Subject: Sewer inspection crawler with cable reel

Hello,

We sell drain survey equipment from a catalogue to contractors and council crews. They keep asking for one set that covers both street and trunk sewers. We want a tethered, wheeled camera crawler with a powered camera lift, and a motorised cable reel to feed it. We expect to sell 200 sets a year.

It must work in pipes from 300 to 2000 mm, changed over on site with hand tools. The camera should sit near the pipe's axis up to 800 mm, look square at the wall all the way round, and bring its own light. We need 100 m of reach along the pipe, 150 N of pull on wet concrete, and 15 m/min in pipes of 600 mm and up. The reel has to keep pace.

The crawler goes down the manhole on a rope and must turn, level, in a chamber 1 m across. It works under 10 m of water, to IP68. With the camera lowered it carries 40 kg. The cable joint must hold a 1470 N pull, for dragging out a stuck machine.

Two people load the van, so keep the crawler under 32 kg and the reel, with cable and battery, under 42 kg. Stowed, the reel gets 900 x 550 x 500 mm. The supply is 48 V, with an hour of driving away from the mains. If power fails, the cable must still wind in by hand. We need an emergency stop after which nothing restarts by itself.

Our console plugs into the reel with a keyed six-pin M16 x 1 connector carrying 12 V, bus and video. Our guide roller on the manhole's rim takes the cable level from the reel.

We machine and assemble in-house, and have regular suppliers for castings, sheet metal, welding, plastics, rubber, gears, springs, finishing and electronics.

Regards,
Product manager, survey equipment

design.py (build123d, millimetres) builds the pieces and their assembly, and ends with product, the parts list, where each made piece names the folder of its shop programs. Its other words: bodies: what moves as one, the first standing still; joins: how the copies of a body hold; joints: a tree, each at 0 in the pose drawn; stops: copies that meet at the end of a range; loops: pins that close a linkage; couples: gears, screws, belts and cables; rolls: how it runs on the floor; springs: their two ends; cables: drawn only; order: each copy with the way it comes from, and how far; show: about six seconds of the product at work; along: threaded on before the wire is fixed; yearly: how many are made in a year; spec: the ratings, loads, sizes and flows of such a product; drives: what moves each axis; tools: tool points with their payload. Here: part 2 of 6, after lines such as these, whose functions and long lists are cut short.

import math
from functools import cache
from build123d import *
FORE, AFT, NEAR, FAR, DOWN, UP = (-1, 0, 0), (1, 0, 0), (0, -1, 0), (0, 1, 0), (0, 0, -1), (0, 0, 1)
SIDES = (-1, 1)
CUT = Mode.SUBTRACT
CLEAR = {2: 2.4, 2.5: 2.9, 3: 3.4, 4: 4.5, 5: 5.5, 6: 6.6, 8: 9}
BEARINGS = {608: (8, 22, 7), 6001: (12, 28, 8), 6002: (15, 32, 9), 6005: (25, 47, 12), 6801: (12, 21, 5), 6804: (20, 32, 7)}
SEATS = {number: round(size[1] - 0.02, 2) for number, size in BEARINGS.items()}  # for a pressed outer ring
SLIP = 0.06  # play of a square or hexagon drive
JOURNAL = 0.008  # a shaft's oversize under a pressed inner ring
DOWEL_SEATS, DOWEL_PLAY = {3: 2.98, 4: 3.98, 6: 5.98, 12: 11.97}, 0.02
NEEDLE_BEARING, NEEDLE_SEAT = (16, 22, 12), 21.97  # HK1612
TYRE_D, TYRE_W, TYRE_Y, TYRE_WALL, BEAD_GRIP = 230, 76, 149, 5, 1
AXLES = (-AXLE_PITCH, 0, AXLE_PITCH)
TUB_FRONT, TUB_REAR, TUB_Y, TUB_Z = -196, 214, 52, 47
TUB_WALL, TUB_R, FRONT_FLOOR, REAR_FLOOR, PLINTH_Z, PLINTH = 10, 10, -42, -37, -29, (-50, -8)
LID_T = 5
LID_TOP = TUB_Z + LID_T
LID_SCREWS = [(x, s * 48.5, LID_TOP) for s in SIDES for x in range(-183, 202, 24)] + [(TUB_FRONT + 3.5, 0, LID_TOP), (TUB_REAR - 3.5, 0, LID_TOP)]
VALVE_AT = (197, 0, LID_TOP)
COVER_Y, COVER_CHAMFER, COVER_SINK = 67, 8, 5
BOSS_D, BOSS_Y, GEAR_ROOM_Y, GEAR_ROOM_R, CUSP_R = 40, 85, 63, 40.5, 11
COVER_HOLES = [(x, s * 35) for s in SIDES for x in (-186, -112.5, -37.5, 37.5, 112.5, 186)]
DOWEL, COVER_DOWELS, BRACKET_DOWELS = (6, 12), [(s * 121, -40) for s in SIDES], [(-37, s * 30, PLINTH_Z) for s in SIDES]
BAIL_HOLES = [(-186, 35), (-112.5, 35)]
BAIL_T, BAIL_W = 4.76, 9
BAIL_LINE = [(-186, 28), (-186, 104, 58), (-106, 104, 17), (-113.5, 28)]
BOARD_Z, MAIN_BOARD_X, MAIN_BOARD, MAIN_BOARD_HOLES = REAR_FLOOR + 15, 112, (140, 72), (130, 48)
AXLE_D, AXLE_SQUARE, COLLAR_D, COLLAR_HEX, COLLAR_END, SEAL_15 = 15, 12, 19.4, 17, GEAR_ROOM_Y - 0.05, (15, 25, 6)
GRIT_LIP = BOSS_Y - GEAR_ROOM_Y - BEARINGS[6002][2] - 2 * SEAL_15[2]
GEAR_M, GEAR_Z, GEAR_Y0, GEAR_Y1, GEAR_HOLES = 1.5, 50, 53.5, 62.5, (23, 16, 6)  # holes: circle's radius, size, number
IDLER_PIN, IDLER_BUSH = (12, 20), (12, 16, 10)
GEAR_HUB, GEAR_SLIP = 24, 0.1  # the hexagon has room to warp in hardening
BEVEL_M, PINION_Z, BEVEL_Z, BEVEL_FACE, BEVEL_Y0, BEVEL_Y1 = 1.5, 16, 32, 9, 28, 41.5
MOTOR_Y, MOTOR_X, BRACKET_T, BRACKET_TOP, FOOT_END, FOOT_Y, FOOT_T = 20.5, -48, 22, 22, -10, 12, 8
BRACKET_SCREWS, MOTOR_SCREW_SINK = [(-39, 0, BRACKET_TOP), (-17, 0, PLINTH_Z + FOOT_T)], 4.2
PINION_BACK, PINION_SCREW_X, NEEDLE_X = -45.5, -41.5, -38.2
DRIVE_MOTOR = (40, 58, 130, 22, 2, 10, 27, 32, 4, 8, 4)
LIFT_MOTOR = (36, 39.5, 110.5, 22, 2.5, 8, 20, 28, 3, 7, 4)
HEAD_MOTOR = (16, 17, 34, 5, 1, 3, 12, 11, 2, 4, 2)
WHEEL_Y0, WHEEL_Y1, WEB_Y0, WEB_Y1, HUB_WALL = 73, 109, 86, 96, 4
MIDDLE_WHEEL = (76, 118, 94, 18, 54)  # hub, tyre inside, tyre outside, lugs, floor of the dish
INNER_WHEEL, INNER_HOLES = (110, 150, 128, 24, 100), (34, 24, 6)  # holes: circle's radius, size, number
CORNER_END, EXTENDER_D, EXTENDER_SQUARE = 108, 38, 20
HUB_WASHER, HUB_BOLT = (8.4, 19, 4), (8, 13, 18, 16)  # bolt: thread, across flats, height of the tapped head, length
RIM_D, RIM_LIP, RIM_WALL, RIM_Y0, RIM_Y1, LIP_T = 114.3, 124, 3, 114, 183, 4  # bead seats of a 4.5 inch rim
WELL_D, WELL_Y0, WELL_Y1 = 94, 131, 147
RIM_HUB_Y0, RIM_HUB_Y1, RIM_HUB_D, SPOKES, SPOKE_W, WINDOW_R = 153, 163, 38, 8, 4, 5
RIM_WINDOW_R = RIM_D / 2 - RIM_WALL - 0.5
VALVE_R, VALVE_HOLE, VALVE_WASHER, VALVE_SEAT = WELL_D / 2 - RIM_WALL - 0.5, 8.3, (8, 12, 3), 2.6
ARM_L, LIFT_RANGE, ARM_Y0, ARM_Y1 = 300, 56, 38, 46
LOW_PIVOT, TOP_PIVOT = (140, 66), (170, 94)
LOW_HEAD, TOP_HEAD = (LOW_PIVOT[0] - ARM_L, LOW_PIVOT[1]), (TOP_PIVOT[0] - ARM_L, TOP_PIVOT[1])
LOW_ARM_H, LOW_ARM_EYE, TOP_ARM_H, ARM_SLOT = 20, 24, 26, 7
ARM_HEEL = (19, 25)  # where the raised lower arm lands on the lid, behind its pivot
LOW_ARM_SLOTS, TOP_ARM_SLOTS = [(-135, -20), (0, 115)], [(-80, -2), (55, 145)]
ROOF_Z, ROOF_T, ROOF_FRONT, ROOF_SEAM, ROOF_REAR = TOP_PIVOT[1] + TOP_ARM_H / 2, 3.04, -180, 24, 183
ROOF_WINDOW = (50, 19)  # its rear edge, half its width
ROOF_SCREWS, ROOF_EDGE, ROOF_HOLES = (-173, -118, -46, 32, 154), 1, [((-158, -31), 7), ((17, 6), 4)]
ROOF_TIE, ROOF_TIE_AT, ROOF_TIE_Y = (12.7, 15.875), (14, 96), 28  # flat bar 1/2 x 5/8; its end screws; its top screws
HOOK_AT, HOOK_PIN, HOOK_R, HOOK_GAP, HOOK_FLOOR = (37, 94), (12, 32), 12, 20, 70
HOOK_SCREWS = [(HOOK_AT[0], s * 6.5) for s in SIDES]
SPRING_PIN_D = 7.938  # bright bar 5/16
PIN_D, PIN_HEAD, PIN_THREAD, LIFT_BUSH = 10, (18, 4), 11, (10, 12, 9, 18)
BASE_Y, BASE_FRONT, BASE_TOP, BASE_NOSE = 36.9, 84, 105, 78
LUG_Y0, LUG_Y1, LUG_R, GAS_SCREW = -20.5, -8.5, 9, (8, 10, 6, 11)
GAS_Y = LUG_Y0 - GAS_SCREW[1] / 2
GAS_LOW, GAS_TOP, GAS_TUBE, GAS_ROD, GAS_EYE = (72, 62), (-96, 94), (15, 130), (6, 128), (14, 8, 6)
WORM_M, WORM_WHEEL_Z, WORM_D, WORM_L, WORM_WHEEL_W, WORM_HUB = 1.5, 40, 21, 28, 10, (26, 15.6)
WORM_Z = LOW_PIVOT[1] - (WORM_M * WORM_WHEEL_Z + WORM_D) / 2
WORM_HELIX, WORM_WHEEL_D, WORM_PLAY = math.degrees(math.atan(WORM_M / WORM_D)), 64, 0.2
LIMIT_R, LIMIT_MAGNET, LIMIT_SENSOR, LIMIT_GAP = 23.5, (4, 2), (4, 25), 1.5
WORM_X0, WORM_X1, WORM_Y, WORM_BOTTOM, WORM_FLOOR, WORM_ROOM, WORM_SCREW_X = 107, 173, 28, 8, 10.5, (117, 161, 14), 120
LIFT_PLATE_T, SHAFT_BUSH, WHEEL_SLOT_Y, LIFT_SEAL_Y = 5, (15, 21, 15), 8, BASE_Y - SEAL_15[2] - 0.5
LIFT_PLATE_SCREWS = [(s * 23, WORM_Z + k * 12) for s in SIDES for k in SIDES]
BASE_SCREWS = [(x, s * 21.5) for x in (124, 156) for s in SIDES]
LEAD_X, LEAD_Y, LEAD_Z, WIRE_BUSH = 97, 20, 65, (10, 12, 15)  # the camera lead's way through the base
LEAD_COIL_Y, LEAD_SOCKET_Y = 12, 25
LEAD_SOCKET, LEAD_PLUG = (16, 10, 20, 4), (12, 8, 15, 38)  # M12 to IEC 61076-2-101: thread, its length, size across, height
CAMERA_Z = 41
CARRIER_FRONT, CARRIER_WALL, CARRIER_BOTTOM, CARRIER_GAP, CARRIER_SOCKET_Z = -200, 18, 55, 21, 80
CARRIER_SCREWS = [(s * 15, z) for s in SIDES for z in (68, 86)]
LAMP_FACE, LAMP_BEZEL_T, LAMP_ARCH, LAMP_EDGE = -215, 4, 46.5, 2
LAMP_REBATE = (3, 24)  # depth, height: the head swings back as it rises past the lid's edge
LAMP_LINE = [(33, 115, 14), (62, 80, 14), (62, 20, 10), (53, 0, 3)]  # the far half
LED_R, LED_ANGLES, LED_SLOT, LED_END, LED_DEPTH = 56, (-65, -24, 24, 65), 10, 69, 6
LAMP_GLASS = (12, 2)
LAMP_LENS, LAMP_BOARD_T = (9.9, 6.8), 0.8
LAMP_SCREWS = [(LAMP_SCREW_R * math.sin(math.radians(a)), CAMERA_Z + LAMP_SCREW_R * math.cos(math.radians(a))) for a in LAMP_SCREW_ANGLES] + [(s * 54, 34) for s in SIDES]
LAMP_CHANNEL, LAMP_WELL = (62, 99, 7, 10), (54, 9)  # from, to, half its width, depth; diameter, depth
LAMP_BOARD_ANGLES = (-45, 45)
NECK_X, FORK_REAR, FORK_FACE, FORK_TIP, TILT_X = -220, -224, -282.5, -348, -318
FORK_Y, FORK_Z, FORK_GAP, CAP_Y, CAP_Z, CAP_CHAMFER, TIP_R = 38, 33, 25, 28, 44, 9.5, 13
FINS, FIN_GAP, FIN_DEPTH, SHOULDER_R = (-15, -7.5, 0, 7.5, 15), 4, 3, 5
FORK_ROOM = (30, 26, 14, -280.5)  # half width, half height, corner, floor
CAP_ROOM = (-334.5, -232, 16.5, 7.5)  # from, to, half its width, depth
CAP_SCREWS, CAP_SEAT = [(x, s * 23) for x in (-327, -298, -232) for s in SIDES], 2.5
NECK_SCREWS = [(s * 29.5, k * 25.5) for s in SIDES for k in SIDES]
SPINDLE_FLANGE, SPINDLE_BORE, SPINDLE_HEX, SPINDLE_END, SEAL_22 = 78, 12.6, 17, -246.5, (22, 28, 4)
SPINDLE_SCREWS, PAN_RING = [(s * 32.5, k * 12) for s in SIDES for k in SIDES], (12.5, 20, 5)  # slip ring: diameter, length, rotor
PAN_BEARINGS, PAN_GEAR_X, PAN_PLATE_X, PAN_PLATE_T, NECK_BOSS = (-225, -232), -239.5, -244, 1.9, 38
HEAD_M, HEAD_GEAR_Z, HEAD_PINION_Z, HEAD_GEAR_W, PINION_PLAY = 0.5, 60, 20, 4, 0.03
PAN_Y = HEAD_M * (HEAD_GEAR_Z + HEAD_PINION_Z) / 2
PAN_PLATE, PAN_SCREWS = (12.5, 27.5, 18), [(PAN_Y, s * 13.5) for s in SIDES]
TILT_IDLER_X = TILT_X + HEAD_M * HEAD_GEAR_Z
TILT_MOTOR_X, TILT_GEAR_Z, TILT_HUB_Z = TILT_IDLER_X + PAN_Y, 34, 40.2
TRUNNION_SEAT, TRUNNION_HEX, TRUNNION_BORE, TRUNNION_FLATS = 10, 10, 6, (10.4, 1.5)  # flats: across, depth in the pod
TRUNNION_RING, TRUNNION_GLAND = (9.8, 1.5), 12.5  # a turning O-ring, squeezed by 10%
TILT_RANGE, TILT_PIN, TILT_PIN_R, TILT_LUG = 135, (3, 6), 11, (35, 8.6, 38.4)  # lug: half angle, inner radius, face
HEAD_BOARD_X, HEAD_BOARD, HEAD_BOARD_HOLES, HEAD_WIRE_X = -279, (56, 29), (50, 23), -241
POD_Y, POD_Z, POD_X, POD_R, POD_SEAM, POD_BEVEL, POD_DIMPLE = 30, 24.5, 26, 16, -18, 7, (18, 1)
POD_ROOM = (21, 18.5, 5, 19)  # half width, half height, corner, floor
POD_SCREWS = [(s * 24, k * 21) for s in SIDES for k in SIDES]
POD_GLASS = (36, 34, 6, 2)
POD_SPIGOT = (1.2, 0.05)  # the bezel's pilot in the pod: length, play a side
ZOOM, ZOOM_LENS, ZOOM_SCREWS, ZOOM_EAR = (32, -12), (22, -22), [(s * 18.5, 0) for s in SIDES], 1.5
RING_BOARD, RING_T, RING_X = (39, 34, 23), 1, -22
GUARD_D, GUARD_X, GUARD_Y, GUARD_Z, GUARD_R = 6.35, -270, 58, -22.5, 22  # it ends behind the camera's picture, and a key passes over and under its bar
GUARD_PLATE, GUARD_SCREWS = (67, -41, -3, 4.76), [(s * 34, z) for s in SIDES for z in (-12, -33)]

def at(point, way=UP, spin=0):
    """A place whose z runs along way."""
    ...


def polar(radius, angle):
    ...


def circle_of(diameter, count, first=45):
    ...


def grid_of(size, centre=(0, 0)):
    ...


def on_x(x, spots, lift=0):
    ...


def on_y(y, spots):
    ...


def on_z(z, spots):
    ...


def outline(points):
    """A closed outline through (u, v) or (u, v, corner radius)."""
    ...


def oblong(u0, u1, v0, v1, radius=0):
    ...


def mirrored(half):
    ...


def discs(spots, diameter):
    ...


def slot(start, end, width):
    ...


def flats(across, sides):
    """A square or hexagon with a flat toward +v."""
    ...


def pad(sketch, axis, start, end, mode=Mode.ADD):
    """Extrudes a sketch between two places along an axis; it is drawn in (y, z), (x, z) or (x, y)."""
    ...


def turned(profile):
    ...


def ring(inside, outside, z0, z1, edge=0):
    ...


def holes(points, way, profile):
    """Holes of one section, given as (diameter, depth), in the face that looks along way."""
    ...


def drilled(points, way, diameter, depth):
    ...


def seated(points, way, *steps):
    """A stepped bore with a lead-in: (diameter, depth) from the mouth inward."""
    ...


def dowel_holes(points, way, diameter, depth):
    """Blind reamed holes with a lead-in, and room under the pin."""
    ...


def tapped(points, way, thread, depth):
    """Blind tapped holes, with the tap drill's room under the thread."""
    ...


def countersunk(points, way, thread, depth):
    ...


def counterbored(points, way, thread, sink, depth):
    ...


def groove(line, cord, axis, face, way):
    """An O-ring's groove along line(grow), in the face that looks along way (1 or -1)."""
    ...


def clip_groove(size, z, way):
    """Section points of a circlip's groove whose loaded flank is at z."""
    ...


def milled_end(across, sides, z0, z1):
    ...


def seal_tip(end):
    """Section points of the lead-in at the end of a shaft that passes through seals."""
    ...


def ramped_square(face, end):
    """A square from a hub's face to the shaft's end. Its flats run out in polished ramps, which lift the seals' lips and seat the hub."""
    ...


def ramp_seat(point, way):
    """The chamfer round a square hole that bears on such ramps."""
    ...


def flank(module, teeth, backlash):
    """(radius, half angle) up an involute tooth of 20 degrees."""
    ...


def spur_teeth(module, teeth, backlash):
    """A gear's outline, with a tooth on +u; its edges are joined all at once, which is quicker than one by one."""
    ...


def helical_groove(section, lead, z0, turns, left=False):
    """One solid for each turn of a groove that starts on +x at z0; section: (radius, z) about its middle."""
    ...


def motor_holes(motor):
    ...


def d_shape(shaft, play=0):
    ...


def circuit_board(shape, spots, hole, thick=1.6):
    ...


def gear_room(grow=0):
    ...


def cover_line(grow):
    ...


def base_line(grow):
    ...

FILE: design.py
def wheel_slot():
    reach = WORM_M * (WORM_WHEEL_Z / 2 + 2)
    return oblong(LOW_PIVOT[0] - reach, LOW_PIVOT[0] + reach, -WHEEL_SLOT_Y, WHEEL_SLOT_Y, 6)


def post_line(grow):
    return slot(*HOOK_SCREWS, 14 + 2 * grow)


def make_body_lid():
    with BuildPart() as part:
        pad(oblong(TUB_FRONT, TUB_REAR, -TUB_Y, TUB_Y, 2), "z", TUB_Z, LID_TOP)
        drilled(LID_SCREWS, UP, CLEAR[3], LID_T)
        pad(wheel_slot(), "z", TUB_Z, LID_TOP, CUT)
        groove(base_line, 2, "z", LID_TOP, 1)
        drilled(on_z(LID_TOP, BASE_SCREWS), UP, CLEAR[5], LID_T)
        groove(post_line, 1.5, "z", LID_TOP, 1)
        countersunk(on_z(TUB_Z, HOOK_SCREWS), DOWN, 5, LID_T)
        drilled([(LEAD_X, LEAD_Y, LID_TOP)], UP, WIRE_BUSH[1], LID_T)
        drilled([VALVE_AT], UP, 8, LID_T)  # M8 for the fill valve
    return part.part


def make_gear_cover():
    with BuildPart() as part:
        pad(oblong(TUB_FRONT, -TUB_FRONT, -TUB_Z, TUB_Z), "y", TUB_Y, COVER_Y)
        chamfer(part.faces().sort_by(Axis.Y)[-1].edges().filter_by(Axis.X), COVER_CHAMFER)
        pad(discs([(x, 0) for x in AXLES], BOSS_D), "y", COVER_Y, BOSS_Y)
        pad(gear_room(), "y", TUB_Y, GEAR_ROOM_Y, CUT)
        groove(cover_line, 2, "y", TUB_Y, -1)
        deep = BOSS_Y - GEAR_ROOM_Y  # bearing 6002, two lip seals, and a lip against grit
        seated([(x, GEAR_ROOM_Y, 0) for x in AXLES], NEAR, (SEATS[6002], BEARINGS[6002][2]), (SEAL_15[1], deep - GRIT_LIP), (AXLE_D + 1, deep))
        counterbored(on_y(COVER_Y, COVER_HOLES), FAR, 4, COVER_SINK, COVER_Y - TUB_Y)
        dowel_holes(on_y(TUB_Y, COVER_DOWELS), NEAR, DOWEL[0] + DOWEL_PLAY, DOWEL[1] / 2)
    return part.part


def make_motor_bracket():
    """Each pinion runs in a needle bearing, which keeps the tooth load off the gearhead's shaft."""
    wide, rear = TUB_Y - TUB_WALL - 0.5, MOTOR_X + BRACKET_T
    with BuildPart() as part:
        pad(oblong(-wide, wide, PLINTH_Z, BRACKET_TOP, 2), "x", MOTOR_X, rear)
        pad(oblong(-FOOT_Y, FOOT_Y, PLINTH_Z, PLINTH_Z + FOOT_T), "x", rear, FOOT_END)
        for s in SIDES:
            seated([(MOTOR_X, s * MOTOR_Y, 0)], FORE, (DRIVE_MOTOR[3] + 0.1, DRIVE_MOTOR[4] + 1), (NEEDLE_SEAT, BRACKET_T))
            counterbored(on_x(rear, [(s * MOTOR_Y + y, z) for y, z in motor_holes(DRIVE_MOTOR)]), AFT, 4, MOTOR_SCREW_SINK, BRACKET_T)
            drilled([(PINION_SCREW_X, s * MOTOR_Y, BRACKET_TOP)], UP, 5, BRACKET_TOP)  # for the set screw and its key
        for point in BRACKET_SCREWS:
            drilled([point], UP, CLEAR[5], point[2] - PLINTH_Z)
        dowel_holes(BRACKET_DOWELS, DOWN, DOWEL[0] + DOWEL_PLAY, DOWEL[1] / 2)
    return part.part


def make_main_board():
    length, width = MAIN_BOARD
    return circuit_board(oblong(-length / 2, length / 2, -width / 2, width / 2), grid_of(MAIN_BOARD_HOLES), 3.2)


def make_left_bail():
    with BuildPart() as part:
        with BuildSketch():
            with BuildLine() as middle:
                Polyline(*[p[:2] for p in BAIL_LINE])
                for u, v, radius in BAIL_LINE[1:-1]:
                    fillet(middle.vertices().sort_by_distance((u, v, 0))[0], radius)
                offset(amount=BAIL_W / 2)
            make_face()
            add(discs(BAIL_HOLES, 19))
        extrude(amount=BAIL_T, dir=UP)
        countersunk(on_z(BAIL_T, BAIL_HOLES), UP, 4, BAIL_T)
    return part.part


def make_right_bail():
    with BuildPart() as part:
        add(mirror(make_left_bail(), Plane.YZ, mode=Mode.PRIVATE))
    return part.part


# ---- Axles, gears and wheels: z is the distance from the crawler's middle plane

def axle_profile(middle):
    start, end = TUB_Y - BEARINGS[6002][2] - 0.2, WEB_Y1 - 0.5 if middle else CORNER_END
    stub = [(0, BEVEL_Y0 - 3.2), (AXLE_SQUARE, BEVEL_Y0 - 3.2, 0.4), *clip_groove(12, BEVEL_Y0, -1)[:0:-1], (AXLE_D, BEVEL_Y0, 0.4)]
    return [*(stub if middle else [(0, start), (AXLE_D, start, 0.5)]), (AXLE_D, TUB_Y), (COLLAR_D, TUB_Y), (COLLAR_D, COLLAR_END), (AXLE_D, COLLAR_END), *seal_tip(end)]


def axle(middle):
    profile = axle_profile(middle)
    with BuildPart() as part:
        add(turned(profile))
        ramped_square(WEB_Y0, CORNER_END)
        if middle:
            milled_end(AXLE_SQUARE, 4, BEVEL_Y0, BEVEL_Y1)
        milled_end(COLLAR_HEX, 6, TUB_Y, COLLAR_END)
        tapped([(0, 0, profile[-1][1])], UP, 8, 17)
    return part.part


def make_corner_axle():
    return axle(False)


def make_middle_axle():
    return axle(True)


def gear_profile(idler):
    tip, bore, low, high = GEAR_M * (GEAR_Z + 2), IDLER_BUSH[1] if idler else COLLAR_HEX, TUB_Y + 0.2, GEAR_ROOM_Y - 0.2
    return [(bore, low, 0.4), (GEAR_HUB, low), (GEAR_HUB, GEAR_Y0), (tip, GEAR_Y0), (tip, GEAR_Y1), (GEAR_HUB, GEAR_Y1), (GEAR_HUB, high), (bore, high, 0.4)]


def side_gear(idler):
    radius, size, count = GEAR_HOLES
    with BuildPart() as part:
        add(turned(gear_profile(idler)))
        pad(spur_teeth(GEAR_M, GEAR_Z, 0.1), "z", TUB_Y, GEAR_ROOM_Y, Mode.INTERSECT)
        drilled(on_z(GEAR_Y1, circle_of(2 * radius, count, 30)), UP, size, GEAR_Y1 - GEAR_Y0)
        if not idler:
            pad(flats(COLLAR_HEX + GEAR_SLIP, 6), "z", TUB_Y, GEAR_ROOM_Y, CUT)
    return part.part


def make_axle_gear():
    return side_gear(False)


def make_idler_gear():
    return side_gear(True)


def hub_profile(wheel):
    hub, dish = wheel[0], wheel[4]
    face = [(AXLE_SQUARE, WHEEL_Y1)] if wheel == INNER_WHEEL else [(hub - 7, WHEEL_Y1), (dish, WEB_Y1), (AXLE_SQUARE, WEB_Y1)]
    return [(AXLE_SQUARE, WEB_Y0), (hub - 2 * HUB_WALL, WEB_Y0, 1), (hub - 2 * HUB_WALL, WHEEL_Y0, 0.5), (hub + 6, WHEEL_Y0, 0.5), (hub + 6, WHEEL_Y0 + 2), (hub, WHEEL_Y0 + 2), (hub, WHEEL_Y1, 0.8), *face]


def wheel_hub(wheel):
    with BuildPart() as part:
        add(turned(hub_profile(wheel)))
        pad(flats(AXLE_SQUARE + SLIP, 4), "z", WEB_Y0, WHEEL_Y1, CUT)
        ramp_seat((0, 0, WEB_Y0), DOWN)
    return part.part


def make_middle_hub():
    return wheel_hub(MIDDLE_WHEEL)


def make_inner_hub():
    """A bolt of its own holds it, so that the crawler runs on it in small pipes; its square boss drives the extender."""
    (radius, size, count), half = INNER_HOLES, EXTENDER_SQUARE / 2
    with BuildPart() as part:
        add(wheel_hub(INNER_WHEEL))
        pad(discs([(0, 0)], INNER_WHEEL[4]) - oblong(-half, half, -half, half, 1.5), "z", WEB_Y1, WHEEL_Y1, CUT)
        drilled(on_z(WEB_Y1, circle_of(2 * radius, count, 0)), UP, size, WEB_Y1 - WEB_Y0)
    return part.part


def lugged_tyre(wheel):
    """Tapered to sit in the pipe's curve."""
    hub, large, small, lugs, _ = wheel
    start = WHEEL_Y0 + 2
    with BuildPart() as part:
        add(turned([(hub + 0.1, start), (large, start), (large - 1, start + 7), (small, WHEEL_Y1, 1.5), (hub + 0.1, WHEEL_Y1)]))
        with BuildPart(mode=Mode.PRIVATE) as gap:
            pad(outline([(large / 2 - 3, start + 4), (large / 2 + 2, start + 4), (large / 2 + 2, WHEEL_Y1), (small / 2 - 4, WHEEL_Y1)]), "y", -3, 3)
        with PolarLocations(0, lugs):
            add(gap.part, mode=CUT)
    return part.part


def make_middle_tyre():
    return lugged_tyre(MIDDLE_WHEEL)


def make_inner_tyre():
    return lugged_tyre(INNER_WHEEL)


def extender_profile():
    deep, end = WHEEL_Y1 + HUB_WASHER[2] + HUB_BOLT[2] + 1, RIM_HUB_Y1 - 0.5
    return [(EXTENDER_SQUARE, WEB_Y1, 0.4), (EXTENDER_D, WEB_Y1, 0.5), (EXTENDER_D, RIM_HUB_Y0, 0.5), (27, RIM_HUB_Y0), (27, end, 0.8), (CLEAR[8], end), (CLEAR[8], deep + 2), (EXTENDER_SQUARE, deep)]


def make_hub_extender():
    with BuildPart() as part:
        add(turned(extender_profile()))
        pad(flats(EXTENDER_SQUARE + SLIP, 4), "z", WEB_Y1, WHEEL_Y1 + 1, CUT)
        milled_end(EXTENDER_SQUARE, 4, RIM_HUB_Y0, RIM_HUB_Y1)
    return part.part


def rim_profile():
    """One side of a bead drops into the well while the other is levered over the lip."""
    inside, under, back = RIM_D - 2 * RIM_WALL, WELL_D - 2 * RIM_WALL, 2 * TYRE_Y - RIM_Y1 + LIP_T
    well = [(RIM_D, WELL_Y0 - 4), (WELL_D, WELL_Y0), (WELL_D, WELL_Y1), (RIM_D, WELL_Y1 + 2.5)]
    return [(EXTENDER_SQUARE, RIM_HUB_Y0, 0.4), (under, RIM_HUB_Y0), (under, WELL_Y0 - 2), (inside, WELL_Y0 - 6), (inside, RIM_Y0, 0.8), (RIM_LIP, RIM_Y0, 1), (RIM_LIP, back), (RIM_D, back), *well,
            (RIM_D, RIM_Y1 - LIP_T), (RIM_LIP, RIM_Y1 - LIP_T), (RIM_LIP, RIM_Y1, 1), (inside + 6, RIM_Y1), (inside, RIM_Y1 - 2), (70, RIM_Y1 - 8), (RIM_HUB_D - 4, RIM_HUB_Y1 + 3), (RIM_HUB_D - 8, RIM_HUB_Y1),
            (EXTENDER_SQUARE, RIM_HUB_Y1)]


def make_rim():
    with BuildPart() as part:
        add(turned(rim_profile()))
        with BuildSketch(Plane.XY.offset(RIM_Y1)) as windows:
            Circle(RIM_WINDOW_R)
            Circle(RIM_HUB_D / 2 + 1, mode=CUT)
            with PolarLocations(0, SPOKES // 2, angular_range=180):
                Rectangle(RIM_D, SPOKE_W, mode=CUT)
            fillet(windows.vertices(), WINDOW_R)
        extrude(amount=RIM_HUB_Y0 - 0.5 - RIM_Y1, mode=CUT)
        pad(flats(EXTENDER_SQUARE + SLIP, 4), "z", RIM_HUB_Y0, RIM_HUB_Y1, CUT)
        with Locations(valve_place()):
            Cylinder(VALVE_HOLE / 2, 4 * RIM_WALL, mode=CUT)
    return part.part


def valve_place():
    return Rot(0, 0, 180 / SPOKES) * at((VALVE_R, 0, (WELL_Y0 + WELL_Y1) / 2), FORE)


# ---- Lift

def make_lift_base():
    rear = TOP_PIVOT[0] + BASE_TOP - TOP_PIVOT[1]
    with BuildPart() as part:
        pad(outline([(BASE_FRONT, LID_TOP), (rear, LID_TOP), (rear, BASE_TOP, 10.9), (BASE_FRONT + 20, BASE_TOP, 6), (BASE_FRONT, BASE_NOSE, 6)]), "y", -BASE_Y, BASE_Y)
        pad(outline([(BASE_FRONT, LID_TOP), (BASE_FRONT, GAS_LOW[1] + LUG_R), (GAS_LOW[0] - LUG_R, GAS_LOW[1] + LUG_R), (GAS_LOW[0] - LUG_R, LID_TOP)]), "y", LUG_Y0, LUG_Y1)
        drilled(on_y(LUG_Y1, [GAS_LOW]), FAR, 6, LUG_Y1 - LUG_Y0)  # M6
        pad(wheel_slot(), "z", LID_TOP, LOW_PIVOT[1] + WORM_M * (WORM_WHEEL_Z / 2 + 2), CUT)
        for s in SIDES:
            seated(on_y(s * BASE_Y, [LOW_PIVOT]), (0, s, 0), (SEAL_15[1], BASE_Y - LIFT_SEAL_Y + SEAL_15[2]), (SHAFT_BUSH[1], BASE_Y))
            tapped(on_y(s * BASE_Y, [TOP_PIVOT]), (0, s, 0), 8, PIN_THREAD + 2.5)
        tapped(on_z(LID_TOP, BASE_SCREWS), DOWN, 5, 8)
        drilled([(LEAD_X, LEAD_Y, LID_TOP)], DOWN, 12, LEAD_Z + 7 - LID_TOP)
        tapped([(BASE_FRONT, LEAD_SOCKET_Y, LEAD_Z)], FORE, LEAD_SOCKET[0], LEAD_SOCKET[1] + 2.5)  # M16 x 1.5 for the M12 socket
    return part.part


def make_worm_bracket():
    """Its floor keeps the grease at the worm, and off the board below."""
    x0, x1, half = WORM_ROOM
    with BuildPart() as part:
        pad(oblong(WORM_X0, WORM_X1, -WORM_Y, WORM_Y), "z", WORM_BOTTOM, TUB_Z)
        pad(oblong(x0, x1, -half, half, 6), "z", WORM_FLOOR, TUB_Z, CUT)
        seated([(WORM_X0, 0, WORM_Z)], FORE, (BEARINGS[6001][1], x0 - WORM_X0 + 6))
        seated([(x1 - 6, 0, WORM_Z)], FORE, (BEARINGS[608][1], 15), (17, WORM_X1 - x1 + 6))
        pad(oblong(LOW_PIVOT[0] - 27, LOW_PIVOT[0] + 27, -WHEEL_SLOT_Y, WHEEL_SLOT_Y, 6), "z", TUB_Z - 6, TUB_Z, CUT)  # room for the wheel's rim
        drilled([(LOW_PIVOT[0], -WORM_Y, LOW_PIVOT[1] - LIMIT_R)], NEAR, LIMIT_SENSOR[0] + 0.1, WORM_Y - half)
        drilled(on_z(TUB_Z, BASE_SCREWS), UP, CLEAR[5], TUB_Z - WORM_BOTTOM)
        tapped(on_x(WORM_X0, LIFT_PLATE_SCREWS), FORE, 3, 6.5)
    return part.part


def make_lift_motor_plate():
    with BuildPart() as part:
        pad(oblong(-WORM_Y, WORM_Y, WORM_BOTTOM, TUB_Z - 2, 2), "x", WORM_X0 - LIFT_PLATE_T, WORM_X0)
        drilled([(WORM_X0, 0, WORM_Z)], AFT, LIFT_MOTOR[3] + 0.1, LIFT_PLATE_T)
        countersunk(on_x(WORM_X0, circle_of(LIFT_MOTOR[7], 4), WORM_Z), AFT, 3, LIFT_PLATE_T)
        drilled(on_x(WORM_X0, LIFT_PLATE_SCREWS), AFT, CLEAR[3], LIFT_PLATE_T)
    return part.part


def worm_profile():
    """z is the crawler's x."""
    x0, x1, tip = LOW_PIVOT[0] - WORM_L / 2, LOW_PIVOT[0] + WORM_L / 2, WORM_D + 2 * WORM_M
    front, rear, bore = WORM_X0 + BEARINGS[6001][2], WORM_X1 - 10, LIFT_MOTOR[5] + 0.02
    large, small = BEARINGS[6001][0] + JOURNAL, BEARINGS[608][0] + JOURNAL
    return [(bore, WORM_X0 - 1.5, 0.3), (large, WORM_X0 - 1.5, 0.4), (large, front), (16.5, front), (16.5, x0), (tip, x0, 1.5), (tip, x1, 1.5), (12, x1), (12, rear), (small, rear), (small, rear + 7, 0.4), (0, rear + 7),
            (0, x0 + 0.5), (bore, x0 - 1)]


def worm_section():
    """The thread's gap, with 0.15 of backlash."""
    half = lambda over: math.pi * WORM_M / 4 + 0.075 + over * math.tan(math.radians(20))
    return [(WORM_D / 2 + over, s * half(over)) for over, s in ((-1.25 * WORM_M, -1), (1.2 * WORM_M, -1), (1.2 * WORM_M, 1), (-1.25 * WORM_M, 1))]


def make_worm():
    lead = math.pi * WORM_M
    with BuildPart() as part:
        add(turned(worm_profile()))
        for turn in helical_groove(worm_section(), lead, LOW_PIVOT[0] - 4 * lead, 8):
            add(turn, mode=CUT)
        drilled([(10, 0, WORM_SCREW_X)], AFT, 4, 8)  # M4
    return part.part


def limit_spots():
    """One magnet comes before the sensor at each end of the lift's range."""
    return [polar(LIMIT_R, 90 - angle) for angle in (0, LIFT_RANGE)]


def make_worm_wheel():
    """Throated, so that its teeth wrap round the worm and bear along lines: 280 MPa at 20 N m and 345 at 30 (DIN 3996), where its bronze bears 425."""
    (hub, length), half, apart = WORM_HUB, WORM_WHEEL_W / 2, LOW_PIVOT[1] - WORM_Z
    side = [polar(r, 180 / WORM_WHEEL_Z - a) for r, a in flank(WORM_M, WORM_WHEEL_Z, WORM_PLAY)]
    side.append((side[-1][0] + 0.5, side[-1][1] + 0.25))
    with BuildPart(mode=Mode.PRIVATE) as gap:
        revolve(outline(side + [(u, -v) for u, v in side[::-1]]), Axis((apart, 0, 0), FAR))
    with BuildPart() as part:
        add(turned([(0, -length / 2), (hub, -length / 2), (hub, -half), (WORM_WHEEL_D, -half, 1.5), (WORM_WHEEL_D, half, 1.5), (hub, half), (hub, length / 2), (0, length / 2)]))
        Torus(apart, WORM_D / 2 - WORM_M, mode=CUT)
        add([Rot(0, 0, (k + 0.5) * 360 / WORM_WHEEL_Z) * Rot(-WORM_HELIX, 0, 0) * gap.part for k in range(WORM_WHEEL_Z)], mode=CUT)
        pad(flats(COLLAR_HEX + SLIP, 6), "z", -length, length, CUT)
        drilled(on_z(-half, limit_spots()), DOWN, LIMIT_MAGNET[0] + 0.1, LIMIT_MAGNET[1])
    return part.part


def lift_shaft_profile():
    half = [(COLLAR_D, WORM_HUB[1] / 2), (AXLE_D, WORM_HUB[1] / 2), *seal_tip(ARM_Y1 - 0.3)]
    return [*[(d, -z) for d, z in half[::-1]], *half]


def make_lift_shaft():
    with BuildPart() as part:
        add(turned(lift_shaft_profile()))
        milled_end(COLLAR_HEX, 6, -WORM_HUB[1], WORM_HUB[1])
        for s in SIDES:
            ramped_square(s * ARM_Y0, s * ARM_Y1)
            tapped([(0, 0, s * (ARM_Y1 - 0.3))], (0, 0, s), 6, 13)
    return part.part


def make_lower_arm():
    """Its heel stops the lift before the gas spring is at full length."""
    half, (x, z) = (ARM_Y1 - ARM_Y0) / 2, LOW_PIVOT
    sole = [tuple(Vector(reach, LID_TOP - z).rotate(Axis.Z, LIFT_RANGE))[:2] for reach in ARM_HEEL]
    with BuildPart() as part:
        with BuildSketch(Plane.XZ) as side:
            add(oblong(LOW_HEAD[0], x, z - LOW_ARM_H / 2, z + LOW_ARM_H / 2))
            add(discs([LOW_HEAD, LOW_PIVOT], LOW_ARM_EYE))
            fillet([v for v in side.vertices() if abs(v.Y - z) > 1], 12)
            add(Pos(x, z) * outline([(7, -5), *sole, (0, LOW_ARM_H / 2)]))
            fillet([v for v in side.vertices() if x < v.X < x + LOW_ARM_EYE / 2], 6)
            for x0, x1 in LOW_ARM_SLOTS:
                add(slot((x0, z), (x1, z), ARM_SLOT), mode=CUT)
            add(Pos(x, z) * flats(AXLE_SQUARE + SLIP, 4), mode=CUT)
        extrude(amount=half, both=True)
        drilled(on_y(half, [LOW_HEAD]), FAR, LIFT_BUSH[1], 2 * half)
        for s in SIDES:
            ramp_seat((x, s * half, z), (0, s, 0))
    return part.part


def make_upper_arm():
    half, z = (ARM_Y1 - ARM_Y0) / 2, TOP_PIVOT[1]
    bottom = z - TOP_ARM_H / 2
    with BuildPart() as part:
        pad(outline([(ROOF_FRONT, ROOF_Z), (ROOF_FRONT, ROOF_Z - 13, 3), (TOP_HEAD[0] - 14, bottom, 15), (ROOF_REAR, bottom, 12.9), (ROOF_REAR, ROOF_Z, 2)]), "y", -half, half)
        for x0, x1 in TOP_ARM_SLOTS:
            pad(slot((x0, z - 3), (x1, z - 3), ARM_SLOT), "y", -half, half, CUT)
        drilled(on_y(half, [TOP_PIVOT, TOP_HEAD]), FAR, LIFT_BUSH[1], 2 * half)
        drilled(on_y(half, [GAS_TOP, ROOF_TIE_AT]), FAR, CLEAR[4], 2 * half)
        tapped([(x, 0, ROOF_Z) for x in ROOF_SCREWS], UP, 3, 6)
    return part.part


def roof_screws(front):
    on_tie = [(ROOF_TIE_AT[0], s * ROOF_TIE_Y) for s in SIDES]
    return [(x, y) for x, y in [(x, s * (ARM_Y0 + ARM_Y1) / 2) for x in ROOF_SCREWS for s in SIDES] + on_tie if (x < ROOF_SEAM) == front]


def roof_plate(x0, x1):
    with BuildPart() as part:
        pad(oblong(x0, x1, -ARM_Y1, ARM_Y1), "z", 0, ROOF_T)
        chamfer(part.faces().sort_by(Axis.Z)[-1].edges().filter_by(Axis.X), ROOF_EDGE)
        drilled(on_z(ROOF_T, roof_screws(x0 < ROOF_SEAM)), UP, CLEAR[3], ROOF_T)
    return part.part


def make_front_roof():
    with BuildPart() as part:
        add(roof_plate(ROOF_FRONT, ROOF_SEAM - 0.3))
        for middle, size in ROOF_HOLES:
            drilled([(*middle, ROOF_T)], UP, size, ROOF_T)
    return part.part


def make_rear_roof():
    rear, half = ROOF_WINDOW
    with BuildPart() as part:
        add(roof_plate(ROOF_SEAM + 0.3, ROOF_REAR))
        pad(oblong(0, rear, -half, half, 2), "z", 0, ROOF_T, CUT)  # the window for the lowering hook
    return part.part


def make_roof_tie():
    (width, high), (x, z) = ROOF_TIE, ROOF_TIE_AT
    with BuildPart() as part:
        pad(oblong(x - width / 2, x + width / 2, ROOF_Z - high, ROOF_Z), "y", -ARM_Y0, ARM_Y0)
        for s in SIDES:
            tapped([(x, s * ARM_Y0, z)], (0, s, 0), 4, 10)
            tapped([(x, s * ROOF_TIE_Y, ROOF_Z)], UP, 3, 6)
    return part.part


def make_hook_post():
    """It stands on the lid under the roof's window, so the lowering hook carries the body and leaves the lift unloaded."""
    (x, z), half = HOOK_AT, HOOK_PIN[1] / 2
    with BuildPart() as part:
        pad(oblong(x - HOOK_R, x + HOOK_R, LID_TOP, z) + discs([HOOK_AT], 2 * HOOK_R), "y", -half, half)
        pad(oblong(-HOOK_GAP / 2, HOOK_GAP / 2, HOOK_FLOOR, z + 2 * HOOK_R, 6), "x", x - HOOK_R, x + HOOK_R, CUT)
        seated([(x, half, z)], FAR, (DOWEL_SEATS[HOOK_PIN[0]], 2 * half))
        tapped(on_z(LID_TOP, HOOK_SCREWS), DOWN, 5, 12)
    return part.part


def pin_profile(reach, shank, head, high):
    """A shoulder pin with an M8 thread."""
    return [(0, -reach), (8, -reach, 0.8), (8, -2), (6.4, -2), (6.4, 0), (PIN_D, 0), (PIN_D, shank), (head, shank), (head, shank + high, high / 4), (0, shank + high)]


def shoulder_pin(profile):
    top = profile[-1][1]
    with BuildPart() as part:
        add(turned(profile))
        holes([(0, 0, top)], UP, [(5, 0), (5, 5), (0, 5.9)])
        pad(flats(5.05, 6), "z", top - 3.5, top, CUT)
    return part.part


LIFT_PIN = pin_profile(PIN_THREAD, ARM_Y1 + 0.2 - BASE_Y, *PIN_HEAD)


def make_lift_pin():
    return shoulder_pin(LIFT_PIN)


def rod_profile(diameter, half):
    return ring(0, diameter, -half, half, 0.5)


def spring_pin_profile():
    side = GAS_EYE[2] / 2 + 0.2
    rod, grooves = rod_profile(SPRING_PIN_D, ARM_Y0), [*clip_groove(8, GAS_Y - side, -1)[::-1], *clip_groove(8, GAS_Y + side, 1)]
    return [*rod[:2], *[(min(d, SPRING_PIN_D), z) for d, z in grooves], *rod[2:]]


def tapped_rod(profile, thread, depth):
    with BuildPart() as part:
        add(turned(profile))
        tapped([(0, 0, profile[0][1])], DOWN, thread, depth)
        tapped([(0, 0, profile[-1][1])], UP, thread, depth)
    return part.part


def make_spring_pin():
    return tapped_rod(spring_pin_profile(), 4, 10)


# ---- Head carrier and lamp

def channel_line(grow):
    z0, z1, half, _ = LAMP_CHANNEL
    return slot((0, z0 + half), (0, z1 - half), 2 * (half + 2.2 + grow))


def make_head_carrier():
    wall, rear = CARRIER_FRONT + CARRIER_WALL, TOP_HEAD[0] + BASE_TOP - TOP_HEAD[1]
    top = ROOF_Z + 3
    with BuildPart() as part:
        pad(outline([(CARRIER_FRONT, CARRIER_BOTTOM), (CARRIER_FRONT, top), (wall + 1, top), (wall + 1, BASE_TOP), (rear, BASE_TOP, 10.9), (rear, 84, 8), (LOW_HEAD[0] + 12, CARRIER_BOTTOM, 8)]), "y", -BASE_Y, BASE_Y)
        pad(oblong(wall, 0, -CARRIER_GAP, CARRIER_GAP, 8), "z", CARRIER_BOTTOM, top, CUT)
        for s in SIDES:
            drilled(on_y(s * BASE_Y, [TOP_HEAD, LOW_HEAD]), (0, s, 0), 8, BASE_Y - CARRIER_GAP)  # M8
        groove(channel_line, 1.5, "x", CARRIER_FRONT, -1)
        drilled([(CARRIER_FRONT, 0, CARRIER_SOCKET_Z)], FORE, 12, CARRIER_WALL)
        tapped([(wall, 0, CARRIER_SOCKET_Z)], AFT, LEAD_SOCKET[0], LEAD_SOCKET[1] + 2.5)  # M16 x 1.5 for the M12 socket
        counterbored(on_x(wall + 4, CARRIER_SCREWS), AFT, 4, 8, CARRIER_WALL + 4)
    return part.part


def led_arc(width):
    with BuildSketch() as sketch:
        SlotArc(Edge.make_circle(LED_R, Plane.XY.shift_origin((0, CAMERA_Z, 0)), 90 - LED_END, 90 + LED_END), width)
    return sketch.sketch


def led_line(grow):
    return led_arc(LED_SLOT + 2 * (1.9 + grow))


def spindle_line(grow):
    return discs([(0, CAMERA_Z)], LAMP_WELL[0] + 2 * (2.2 + grow))


def on_led_arc(angles):
    return [(u, v + CAMERA_Z) for u, v in (polar(LED_R, 90 - a) for a in angles)]


def make_lamp_housing():
    z0, z1, half, deep = LAMP_CHANNEL
    with BuildPart() as part:
        pad(outline(mirrored(LAMP_LINE)), "x", LAMP_FACE, CARRIER_FRONT)
        chamfer(part.faces().sort_by(Axis.X)[-1].edges(), LAMP_EDGE)
        pad(oblong(CARRIER_FRONT - LAMP_REBATE[0], CARRIER_FRONT, 0, LAMP_REBATE[1]), "y", -COVER_Y, COVER_Y, CUT)
        pad(led_arc(LED_SLOT), "x", LAMP_FACE, LAMP_FACE + LED_DEPTH, CUT)
        seated([(LAMP_FACE, 0, CAMERA_Z)], FORE, LAMP_WELL)
        pad(slot((0, z0 + half), (0, z1 - half), 2 * half), "x", CARRIER_FRONT - deep, CARRIER_FRONT, CUT)
        groove(led_line, 1.5, "x", LAMP_FACE, -1)
        groove(spindle_line, 1.5, "x", LAMP_FACE, -1)
        tapped(on_x(LAMP_FACE, LAMP_SCREWS), FORE, 2.5, 6)
        tapped(on_x(LAMP_FACE + LED_DEPTH, on_led_arc(LAMP_BOARD_ANGLES)), FORE, 2, 5.2)
        tapped(on_x(CARRIER_FRONT, CARRIER_SCREWS), AFT, 4, 7.2)
        counterbored(on_x(CARRIER_FRONT, SPINDLE_SCREWS, CAMERA_Z), AFT, 3, 6.5, CARRIER_FRONT - LAMP_FACE)
    return part.part

def make_lamp_bezel():
    front, (glass, seat), window = LAMP_FACE - LAMP_BEZEL_T, LAMP_GLASS, LAMP_LENS[0] + 0.4
    with BuildPart() as part:
        pad(outline(mirrored(LAMP_LINE)), "x", front, LAMP_FACE)
        chamfer(part.faces().sort_by(Axis.X)[0].edges(), LAMP_EDGE)
        pad(slot((0, -CAMERA_Z), (0, CAMERA_Z), 2 * LAMP_ARCH), "x", front, LAMP_FACE, CUT)
        holes(on_x(front, on_led_arc(LED_ANGLES)), FORE, [(glass + 2, 0), (glass + 0.1, 0.95), (glass + 0.1, seat), (window, seat), (window, LAMP_BEZEL_T)])
        counterbored(on_x(front, LAMP_SCREWS), FORE, 2.5, 2.5, LAMP_BEZEL_T)
    return part.part


def make_lamp_board():
    return circuit_board(led_arc(LED_SLOT - 1), on_led_arc(LAMP_BOARD_ANGLES), 2.2, LAMP_BOARD_T)


# ---- Camera: z from its axis; turned pieces along the axis have z = -x

def spindle_profile():
    flange, gear = -LAMP_FACE + 4, -PAN_GEAR_X + HEAD_GEAR_W
    return [(SPINDLE_BORE, -LAMP_FACE - 2.5, 0.4), (LAMP_WELL[0] - 0.06, -LAMP_FACE - 2.5, 0.4), (LAMP_WELL[0] - 0.06, -LAMP_FACE), (SPINDLE_FLANGE, -LAMP_FACE), (SPINDLE_FLANGE, flange, 0.4), (SEAL_22[0], flange),
            (SEAL_22[0], -PAN_BEARINGS[0] - 1.2), (SEAL_22[0] - 0.8, -PAN_BEARINGS[0]), (20, -PAN_BEARINGS[0]), (20, gear, 0.4), *clip_groove(16, gear, 1)[1:], (16, -SPINDLE_END, 0.3), (SPINDLE_BORE, -SPINDLE_END)]


def make_camera_spindle():
    with BuildPart() as part:
        add(turned(spindle_profile()))
        milled_end(SPINDLE_HEX, 6, -PAN_BEARINGS[1] + BEARINGS[6804][2] - 0.2, -PAN_GEAR_X + HEAD_GEAR_W)
        drilled(on_z(4 - LAMP_FACE, SPINDLE_SCREWS), UP, 3, 4)  # M3
        drilled(on_z(4 - LAMP_FACE, NECK_SCREWS), UP, 8, 4)  # notches for the neck's screws
    return part.part


def camera_section(top):
    """Octagonal, with its slopes at 45 degrees."""
    reach = CAP_Y + FORK_Z
    return outline(mirrored([(reach - top, top), (FORK_Y, reach - FORK_Y), (FORK_Y, FORK_Y - reach), (reach - top, -top)]))


def fork_room(grow=0):
    y, z, corner, _ = FORK_ROOM
    return oblong(-y - grow, y + grow, -z - grow, z + grow, corner + grow)


def neck_line(grow):
    return fork_room(1.9 + grow)


def cap_room(grow=0):
    x0, x1, half, _ = CAP_ROOM
    return outline([(x0 - grow, -half - grow, half - 0.5 + grow), (x1 + grow, -half - grow, 6 + grow), (x1 + grow, half + grow, 6 + grow), (x0 - grow, half + grow, half - 0.5 + grow)])


def cap_line(grow):
    return cap_room(2 + grow)


def cap_plan(rear):
    return outline([(FORK_TIP, -CAP_Y, TIP_R), (rear, -CAP_Y), (rear, CAP_Y), (FORK_TIP, CAP_Y, TIP_R)])


def make_camera_neck():
    y0, y1, z = PAN_PLATE
    gear_floor = PAN_BEARINGS[1] - BEARINGS[6804][2]
    with BuildPart() as part:
        pad(camera_section(CAP_Z), "x", FORK_REAR, NECK_X)
        with BuildSketch(Plane.YZ.offset(PAN_PLATE_X)) as boss:
            Circle(NECK_BOSS / 2)
            add(outline([(0, -z), (y1, -z, 7), (y1, z, 7), (0, z)]))
        extrude(amount=FORK_REAR - PAN_PLATE_X)
        pad(discs([(0, 0)], 33) + slot((0, 0), (PAN_Y, 0), 13), "x", PAN_PLATE_X, gear_floor, CUT)
        for diameter, end in ((SEATS[6804], PAN_BEARINGS[0]), (SEAL_22[1], NECK_X - 0.8), (SEAL_22[0] + 1, NECK_X)):  # two bearings 6804, and the lip seal
            drilled([(gear_floor, 0, 0)], FORE, diameter, end - gear_floor)
        tapped(on_x(PAN_PLATE_X, PAN_SCREWS), FORE, 2.5, 5.5)
        counterbored(on_x(NECK_X, NECK_SCREWS), AFT, 2.5, 2.5, NECK_X - FORK_REAR)
    return part.part


def make_pan_motor_plate():
    y0, y1, z = PAN_PLATE
    with BuildPart() as part:
        pad(outline([(y0, -z, 1), (y1, -z, 7), (y1, z, 7), (y0, z, 1)]), "z", 0, PAN_PLATE_T)
        drilled([(PAN_Y, 0, PAN_PLATE_T)], UP, HEAD_MOTOR[3] + 0.2, PAN_PLATE_T)
        drilled(on_z(PAN_PLATE_T, PAN_SCREWS), UP, CLEAR[2.5], PAN_PLATE_T)
        countersunk([(PAN_Y + y, z, PAN_PLATE_T) for y, z in motor_holes(HEAD_MOTOR)], UP, 2, PAN_PLATE_T)
    return part.part


def make_camera_fork():
    width = BEARINGS[6801][2]
    with BuildPart() as part:
        pad(camera_section(FORK_Z), "x", FORK_FACE, FORK_REAR)
        pad(outline([(FORK_FACE, -FORK_Y, SHOULDER_R), (FORK_REAR, -FORK_Y), (FORK_REAR, FORK_Y), (FORK_FACE, FORK_Y, SHOULDER_R)]), "z", -FORK_Z, FORK_Z, Mode.INTERSECT)
        for s in SIDES:
            pad(cap_plan(FORK_FACE), "z", s * FORK_GAP, s * FORK_Z)
            for z in FINS:
                pad(oblong(s * FORK_Y, s * (FORK_Y - FIN_DEPTH), z - FIN_GAP / 2, z + FIN_GAP / 2), "x", FORK_FACE, FORK_REAR, CUT)
            seated([(TILT_X, 0, s * FORK_Z)], (0, 0, s), (SEATS[6801], width), (17, width + 0.4))
            seated([(TILT_X, 0, s * (FORK_Z - width - 0.4))], (0, 0, s), (TRUNNION_GLAND, FORK_Z - FORK_GAP))
            tapped(on_z(s * FORK_Z, CAP_SCREWS), (0, 0, s), 2.5, 5)
        pad(fork_room(), "x", FORK_ROOM[3], FORK_REAR, CUT)
        groove(neck_line, 1.5, "x", FORK_REAR, 1)
        tapped(on_x(FORK_REAR, NECK_SCREWS), AFT, 2.5, 5.5)
        dowel_holes([(TILT_IDLER_X, 0, FORK_Z)], UP, DOWEL_SEATS[4], 5)
        drilled([(TILT_MOTOR_X, 0, FORK_Z)], UP, HEAD_MOTOR[3] + 0.1, FORK_Z - FORK_ROOM[1])
        counterbored([(TILT_MOTOR_X + x, y, FORK_Z) for x, y in motor_holes(HEAD_MOTOR)], UP, 2, 4, FORK_Z - FORK_ROOM[1])
        tapped(on_z(-FORK_Z, grid_of(HEAD_BOARD_HOLES, (HEAD_BOARD_X, 0))[::3]), DOWN, 2, 4.6)
        drilled([(HEAD_WIRE_X, 0, -FORK_Z)], DOWN, WIRE_BUSH[1], FORK_Z - FORK_ROOM[1])
    return part.part


def make_fork_cap():
    angle, inside, face = TILT_LUG
    with BuildPart() as part:
        pad(cap_plan(FORK_REAR), "z", FORK_Z, CAP_Z)
        chamfer(part.faces().sort_by(Axis.Z)[-1].edges().sort_by(Axis.X)[:-1], CAP_CHAMFER)
        pad(cap_room(), "z", FORK_Z, face, CUT)
        with BuildSketch(Plane.XY.offset(face)) as round_lug:  # the lug stops the tilt gear's pin just past its range
            add(cap_room())
            add(Pos(TILT_X, 0) * (outline([(0, 0), polar(30, 180 - angle), polar(30, 180 + angle)]) - discs([(0, 0)], 2 * inside)), mode=CUT)
            fillet([v for v in round_lug.vertices() if v.X < TILT_X - TILT_PIN_R], 2)
        extrude(amount=FORK_Z + CAP_ROOM[3] - face, mode=CUT)
        groove(cap_line, 1.5, "z", FORK_Z, -1)
        counterbored(on_z(CAP_Z, CAP_SCREWS), UP, 2.5, CAP_Z - FORK_Z - CAP_SEAT, CAP_Z - FORK_Z)
    return part.part


def make_head_board():
    length, width = HEAD_BOARD
    return circuit_board(oblong(-length / 2, length / 2, -width / 2, width / 2), grid_of(HEAD_BOARD_HOLES)[1:3], 2.2, 1)


def head_gear_profile(teeth, bore, hub=0, below=0, above=0):
    tip, top = HEAD_M * (teeth + 2), HEAD_GEAR_W
    return [(bore, -below), *([(hub, -below), (hub, 0)] if below else []), (tip, 0), (tip, top), *([(hub, top), (hub, top + above)] if above else []), (bore, top + above)]


def head_gear(teeth, profile, drive=None):
    with BuildPart() as part:
        add(turned(profile))
        pad(spur_teeth(HEAD_M, teeth, 0.05), "z", -HEAD_GEAR_W, 2 * HEAD_GEAR_W, Mode.INTERSECT)
        if drive:
            pad(drive, "z", -HEAD_GEAR_W, 2 * HEAD_GEAR_W, CUT)
    return part.part


HUB_RISE = TILT_HUB_Z - TILT_GEAR_Z - HEAD_GEAR_W
PAN_GEAR = head_gear_profile(HEAD_GEAR_Z, SPINDLE_HEX, 23, below=0.5)
TILT_GEAR = head_gear_profile(HEAD_GEAR_Z, TRUNNION_HEX, 16, above=HUB_RISE)
TILT_IDLER = head_gear_profile(HEAD_GEAR_Z, 4.03, 9, TILT_GEAR_Z - FORK_Z - 0.1, HUB_RISE)
HEAD_PINION = head_gear_profile(HEAD_PINION_Z, 2)


def make_pan_gear():
    return head_gear(HEAD_GEAR_Z, PAN_GEAR, flats(SPINDLE_HEX + SLIP, 6))


def make_tilt_gear():
    return head_gear(HEAD_GEAR_Z, TILT_GEAR, flats(TRUNNION_HEX + SLIP, 6) + discs([(TILT_PIN_R, 0)], DOWEL_SEATS[TILT_PIN[0]]))


def make_tilt_idler():
    return head_gear(HEAD_GEAR_Z, TILT_IDLER)


def make_head_pinion():
    return head_gear(HEAD_PINION_Z, HEAD_PINION, d_shape(HEAD_MOTOR[5], PINION_PLAY))


def trunnion_profile():
    seat, shoulder, root, ring_z = TRUNNION_SEAT + 0.03, POD_Z - TRUNNION_FLATS[1], TRUNNION_RING[0], FORK_GAP + 0.3
    return [(TRUNNION_BORE, POD_ROOM[1], 0.3), (seat, POD_ROOM[1], 0.4), (seat, shoulder), (12, shoulder), (12, ring_z), (root, ring_z), (root, ring_z + 2), (12, ring_z + 2), (12, FORK_Z), (14.5, FORK_Z), (14.5, TILT_GEAR_Z),
            (11.4, TILT_GEAR_Z), (11.4, TILT_GEAR_Z + HEAD_GEAR_W, 0.3), (TRUNNION_BORE, TILT_GEAR_Z + HEAD_GEAR_W, 0.3)]


def make_trunnion():
    """Two flats sink into a slot in the pod: they drive it, and clock the gear and its stop pin to the lens."""
    half = TRUNNION_FLATS[0] / 2
    with BuildPart() as part:
        add(turned(trunnion_profile()))
        milled_end(TRUNNION_HEX, 6, TILT_GEAR_Z, CAP_Z)
        for s in SIDES:
            pad(oblong(-half, half, s * half, 2 * s * half), "z", POD_ROOM[1], POD_Z + 0.1, CUT)
    return part.part


def pod_room(grow=0):
    y, z, corner, _ = POD_ROOM
    return oblong(-y - grow, y + grow, -z - grow, z + grow, corner + grow)


def pod_line(grow):
    return pod_room(1.8 + grow)


def make_camera_pod():
    with BuildPart() as part:
        pad(outline([(POD_SEAM, 2 - POD_Y), (POD_SEAM + 7, -POD_Y, 10), (POD_X, -POD_Y, POD_R), (POD_X, POD_Y, POD_R), (POD_SEAM + 7, POD_Y, 10), (POD_SEAM, POD_Y - 2)]), "z", -POD_Z, POD_Z)
        pad(pod_room(), "x", POD_SEAM, POD_ROOM[3], CUT)
        groove(pod_line, 1.5, "x", POD_SEAM, -1)
        tapped(on_x(POD_SEAM, POD_SCREWS), FORE, 2, 5)
        tapped(on_x(POD_ROOM[3], ZOOM_SCREWS), FORE, 2, 4.2)
        for s in SIDES:
            drilled([(0, 0, s * POD_Z)], (0, 0, s), TRUNNION_SEAT, POD_Z - POD_ROOM[1])
            pad(slot((-3.5, 0), (3.5, 0), TRUNNION_FLATS[0] + SLIP), "z", s * POD_Z, s * (POD_Z - TRUNNION_FLATS[1]), CUT)
            drilled([(0, s * POD_Y, 0)], (0, s, 0), *POD_DIMPLE)
    return part.part


def ring_line(grow=0):
    width, high, _ = RING_BOARD
    return oblong(-width / 2 - grow, width / 2 + grow, -high / 2 - grow, high / 2 + grow, 5 + grow)


def make_pod_bezel():
    """Its spigot centres it on the pod, and it takes the heat of the ring board, which is bonded in its back."""
    (width, high, corner, thick), (spigot, play) = POD_GLASS, POD_SPIGOT
    with BuildPart() as part:
        pad(outline([(POD_SEAM, s * (POD_Y - 2)) for s in SIDES] + [(POD_BEVEL - POD_X, POD_Y - 2), (-POD_X, POD_Y - 2 - POD_BEVEL), (-POD_X, POD_BEVEL + 2 - POD_Y), (POD_BEVEL - POD_X, 2 - POD_Y)]), "z", -POD_Z, POD_Z)
        pad(pod_room(-play), "x", POD_SEAM, POD_SEAM + spigot)
        pad(ring_line(0.1), "x", RING_X, POD_SEAM + spigot, CUT)
        pad(oblong(-width / 2 - 0.1, width / 2 + 0.1, -high / 2 - 0.1, high / 2 + 0.1, corner), "x", -POD_X, thick - POD_X, CUT)
        pad(oblong(1.5 - width / 2, width / 2 - 1.5, 1.5 - high / 2, high / 2 - 1.5, corner - 1), "x", -POD_X, POD_SEAM, CUT)
        counterbored(on_x(-POD_X, POD_SCREWS), FORE, 2, POD_X + POD_SEAM - 1.5, POD_X + POD_SEAM)
    return part.part


def make_ring_board():
    return circuit_board(ring_line(), [(0, 0)], RING_BOARD[2], RING_T)


# ---- Guard and tail; the tail's pieces have z = x

def bent_rod(points, radius, diameter, wall=0):
    with BuildPart() as part:
        with BuildLine() as path:
            FilletPolyline(*points, radius=radius)
        with BuildSketch(Plane(points[0], z_dir=Vector(points[1]) - Vector(points[0]))):
            Circle(diameter / 2)
            if wall:
                Circle(diameter / 2 - wall, mode=CUT)
        sweep(path=path.line)
    return part.part


GUARD_LINE = [(x, s * GUARD_Y, GUARD_Z) for x, s in ((TUB_FRONT - 0.5, -1), (GUARD_X, -1), (GUARD_X, 1), (TUB_FRONT - 0.5, 1))]


def make_guard():
    return bent_rod(GUARD_LINE, GUARD_R, GUARD_D)


def make_guard_plate():
    half, z0, z1, thick = GUARD_PLATE
    with BuildPart() as part:
        pad(outline(mirrored([(half, z1, 5), (half, GUARD_Z - 10, 5), (half - 24, z0, 5)])), "z", 0, thick)
        drilled(on_z(thick, GUARD_SCREWS), UP, CLEAR[4], thick)
        drilled([(s * GUARD_Y, GUARD_Z, thick) for s in SIDES], UP, GUARD_D + 0.1, thick)
    return part.part
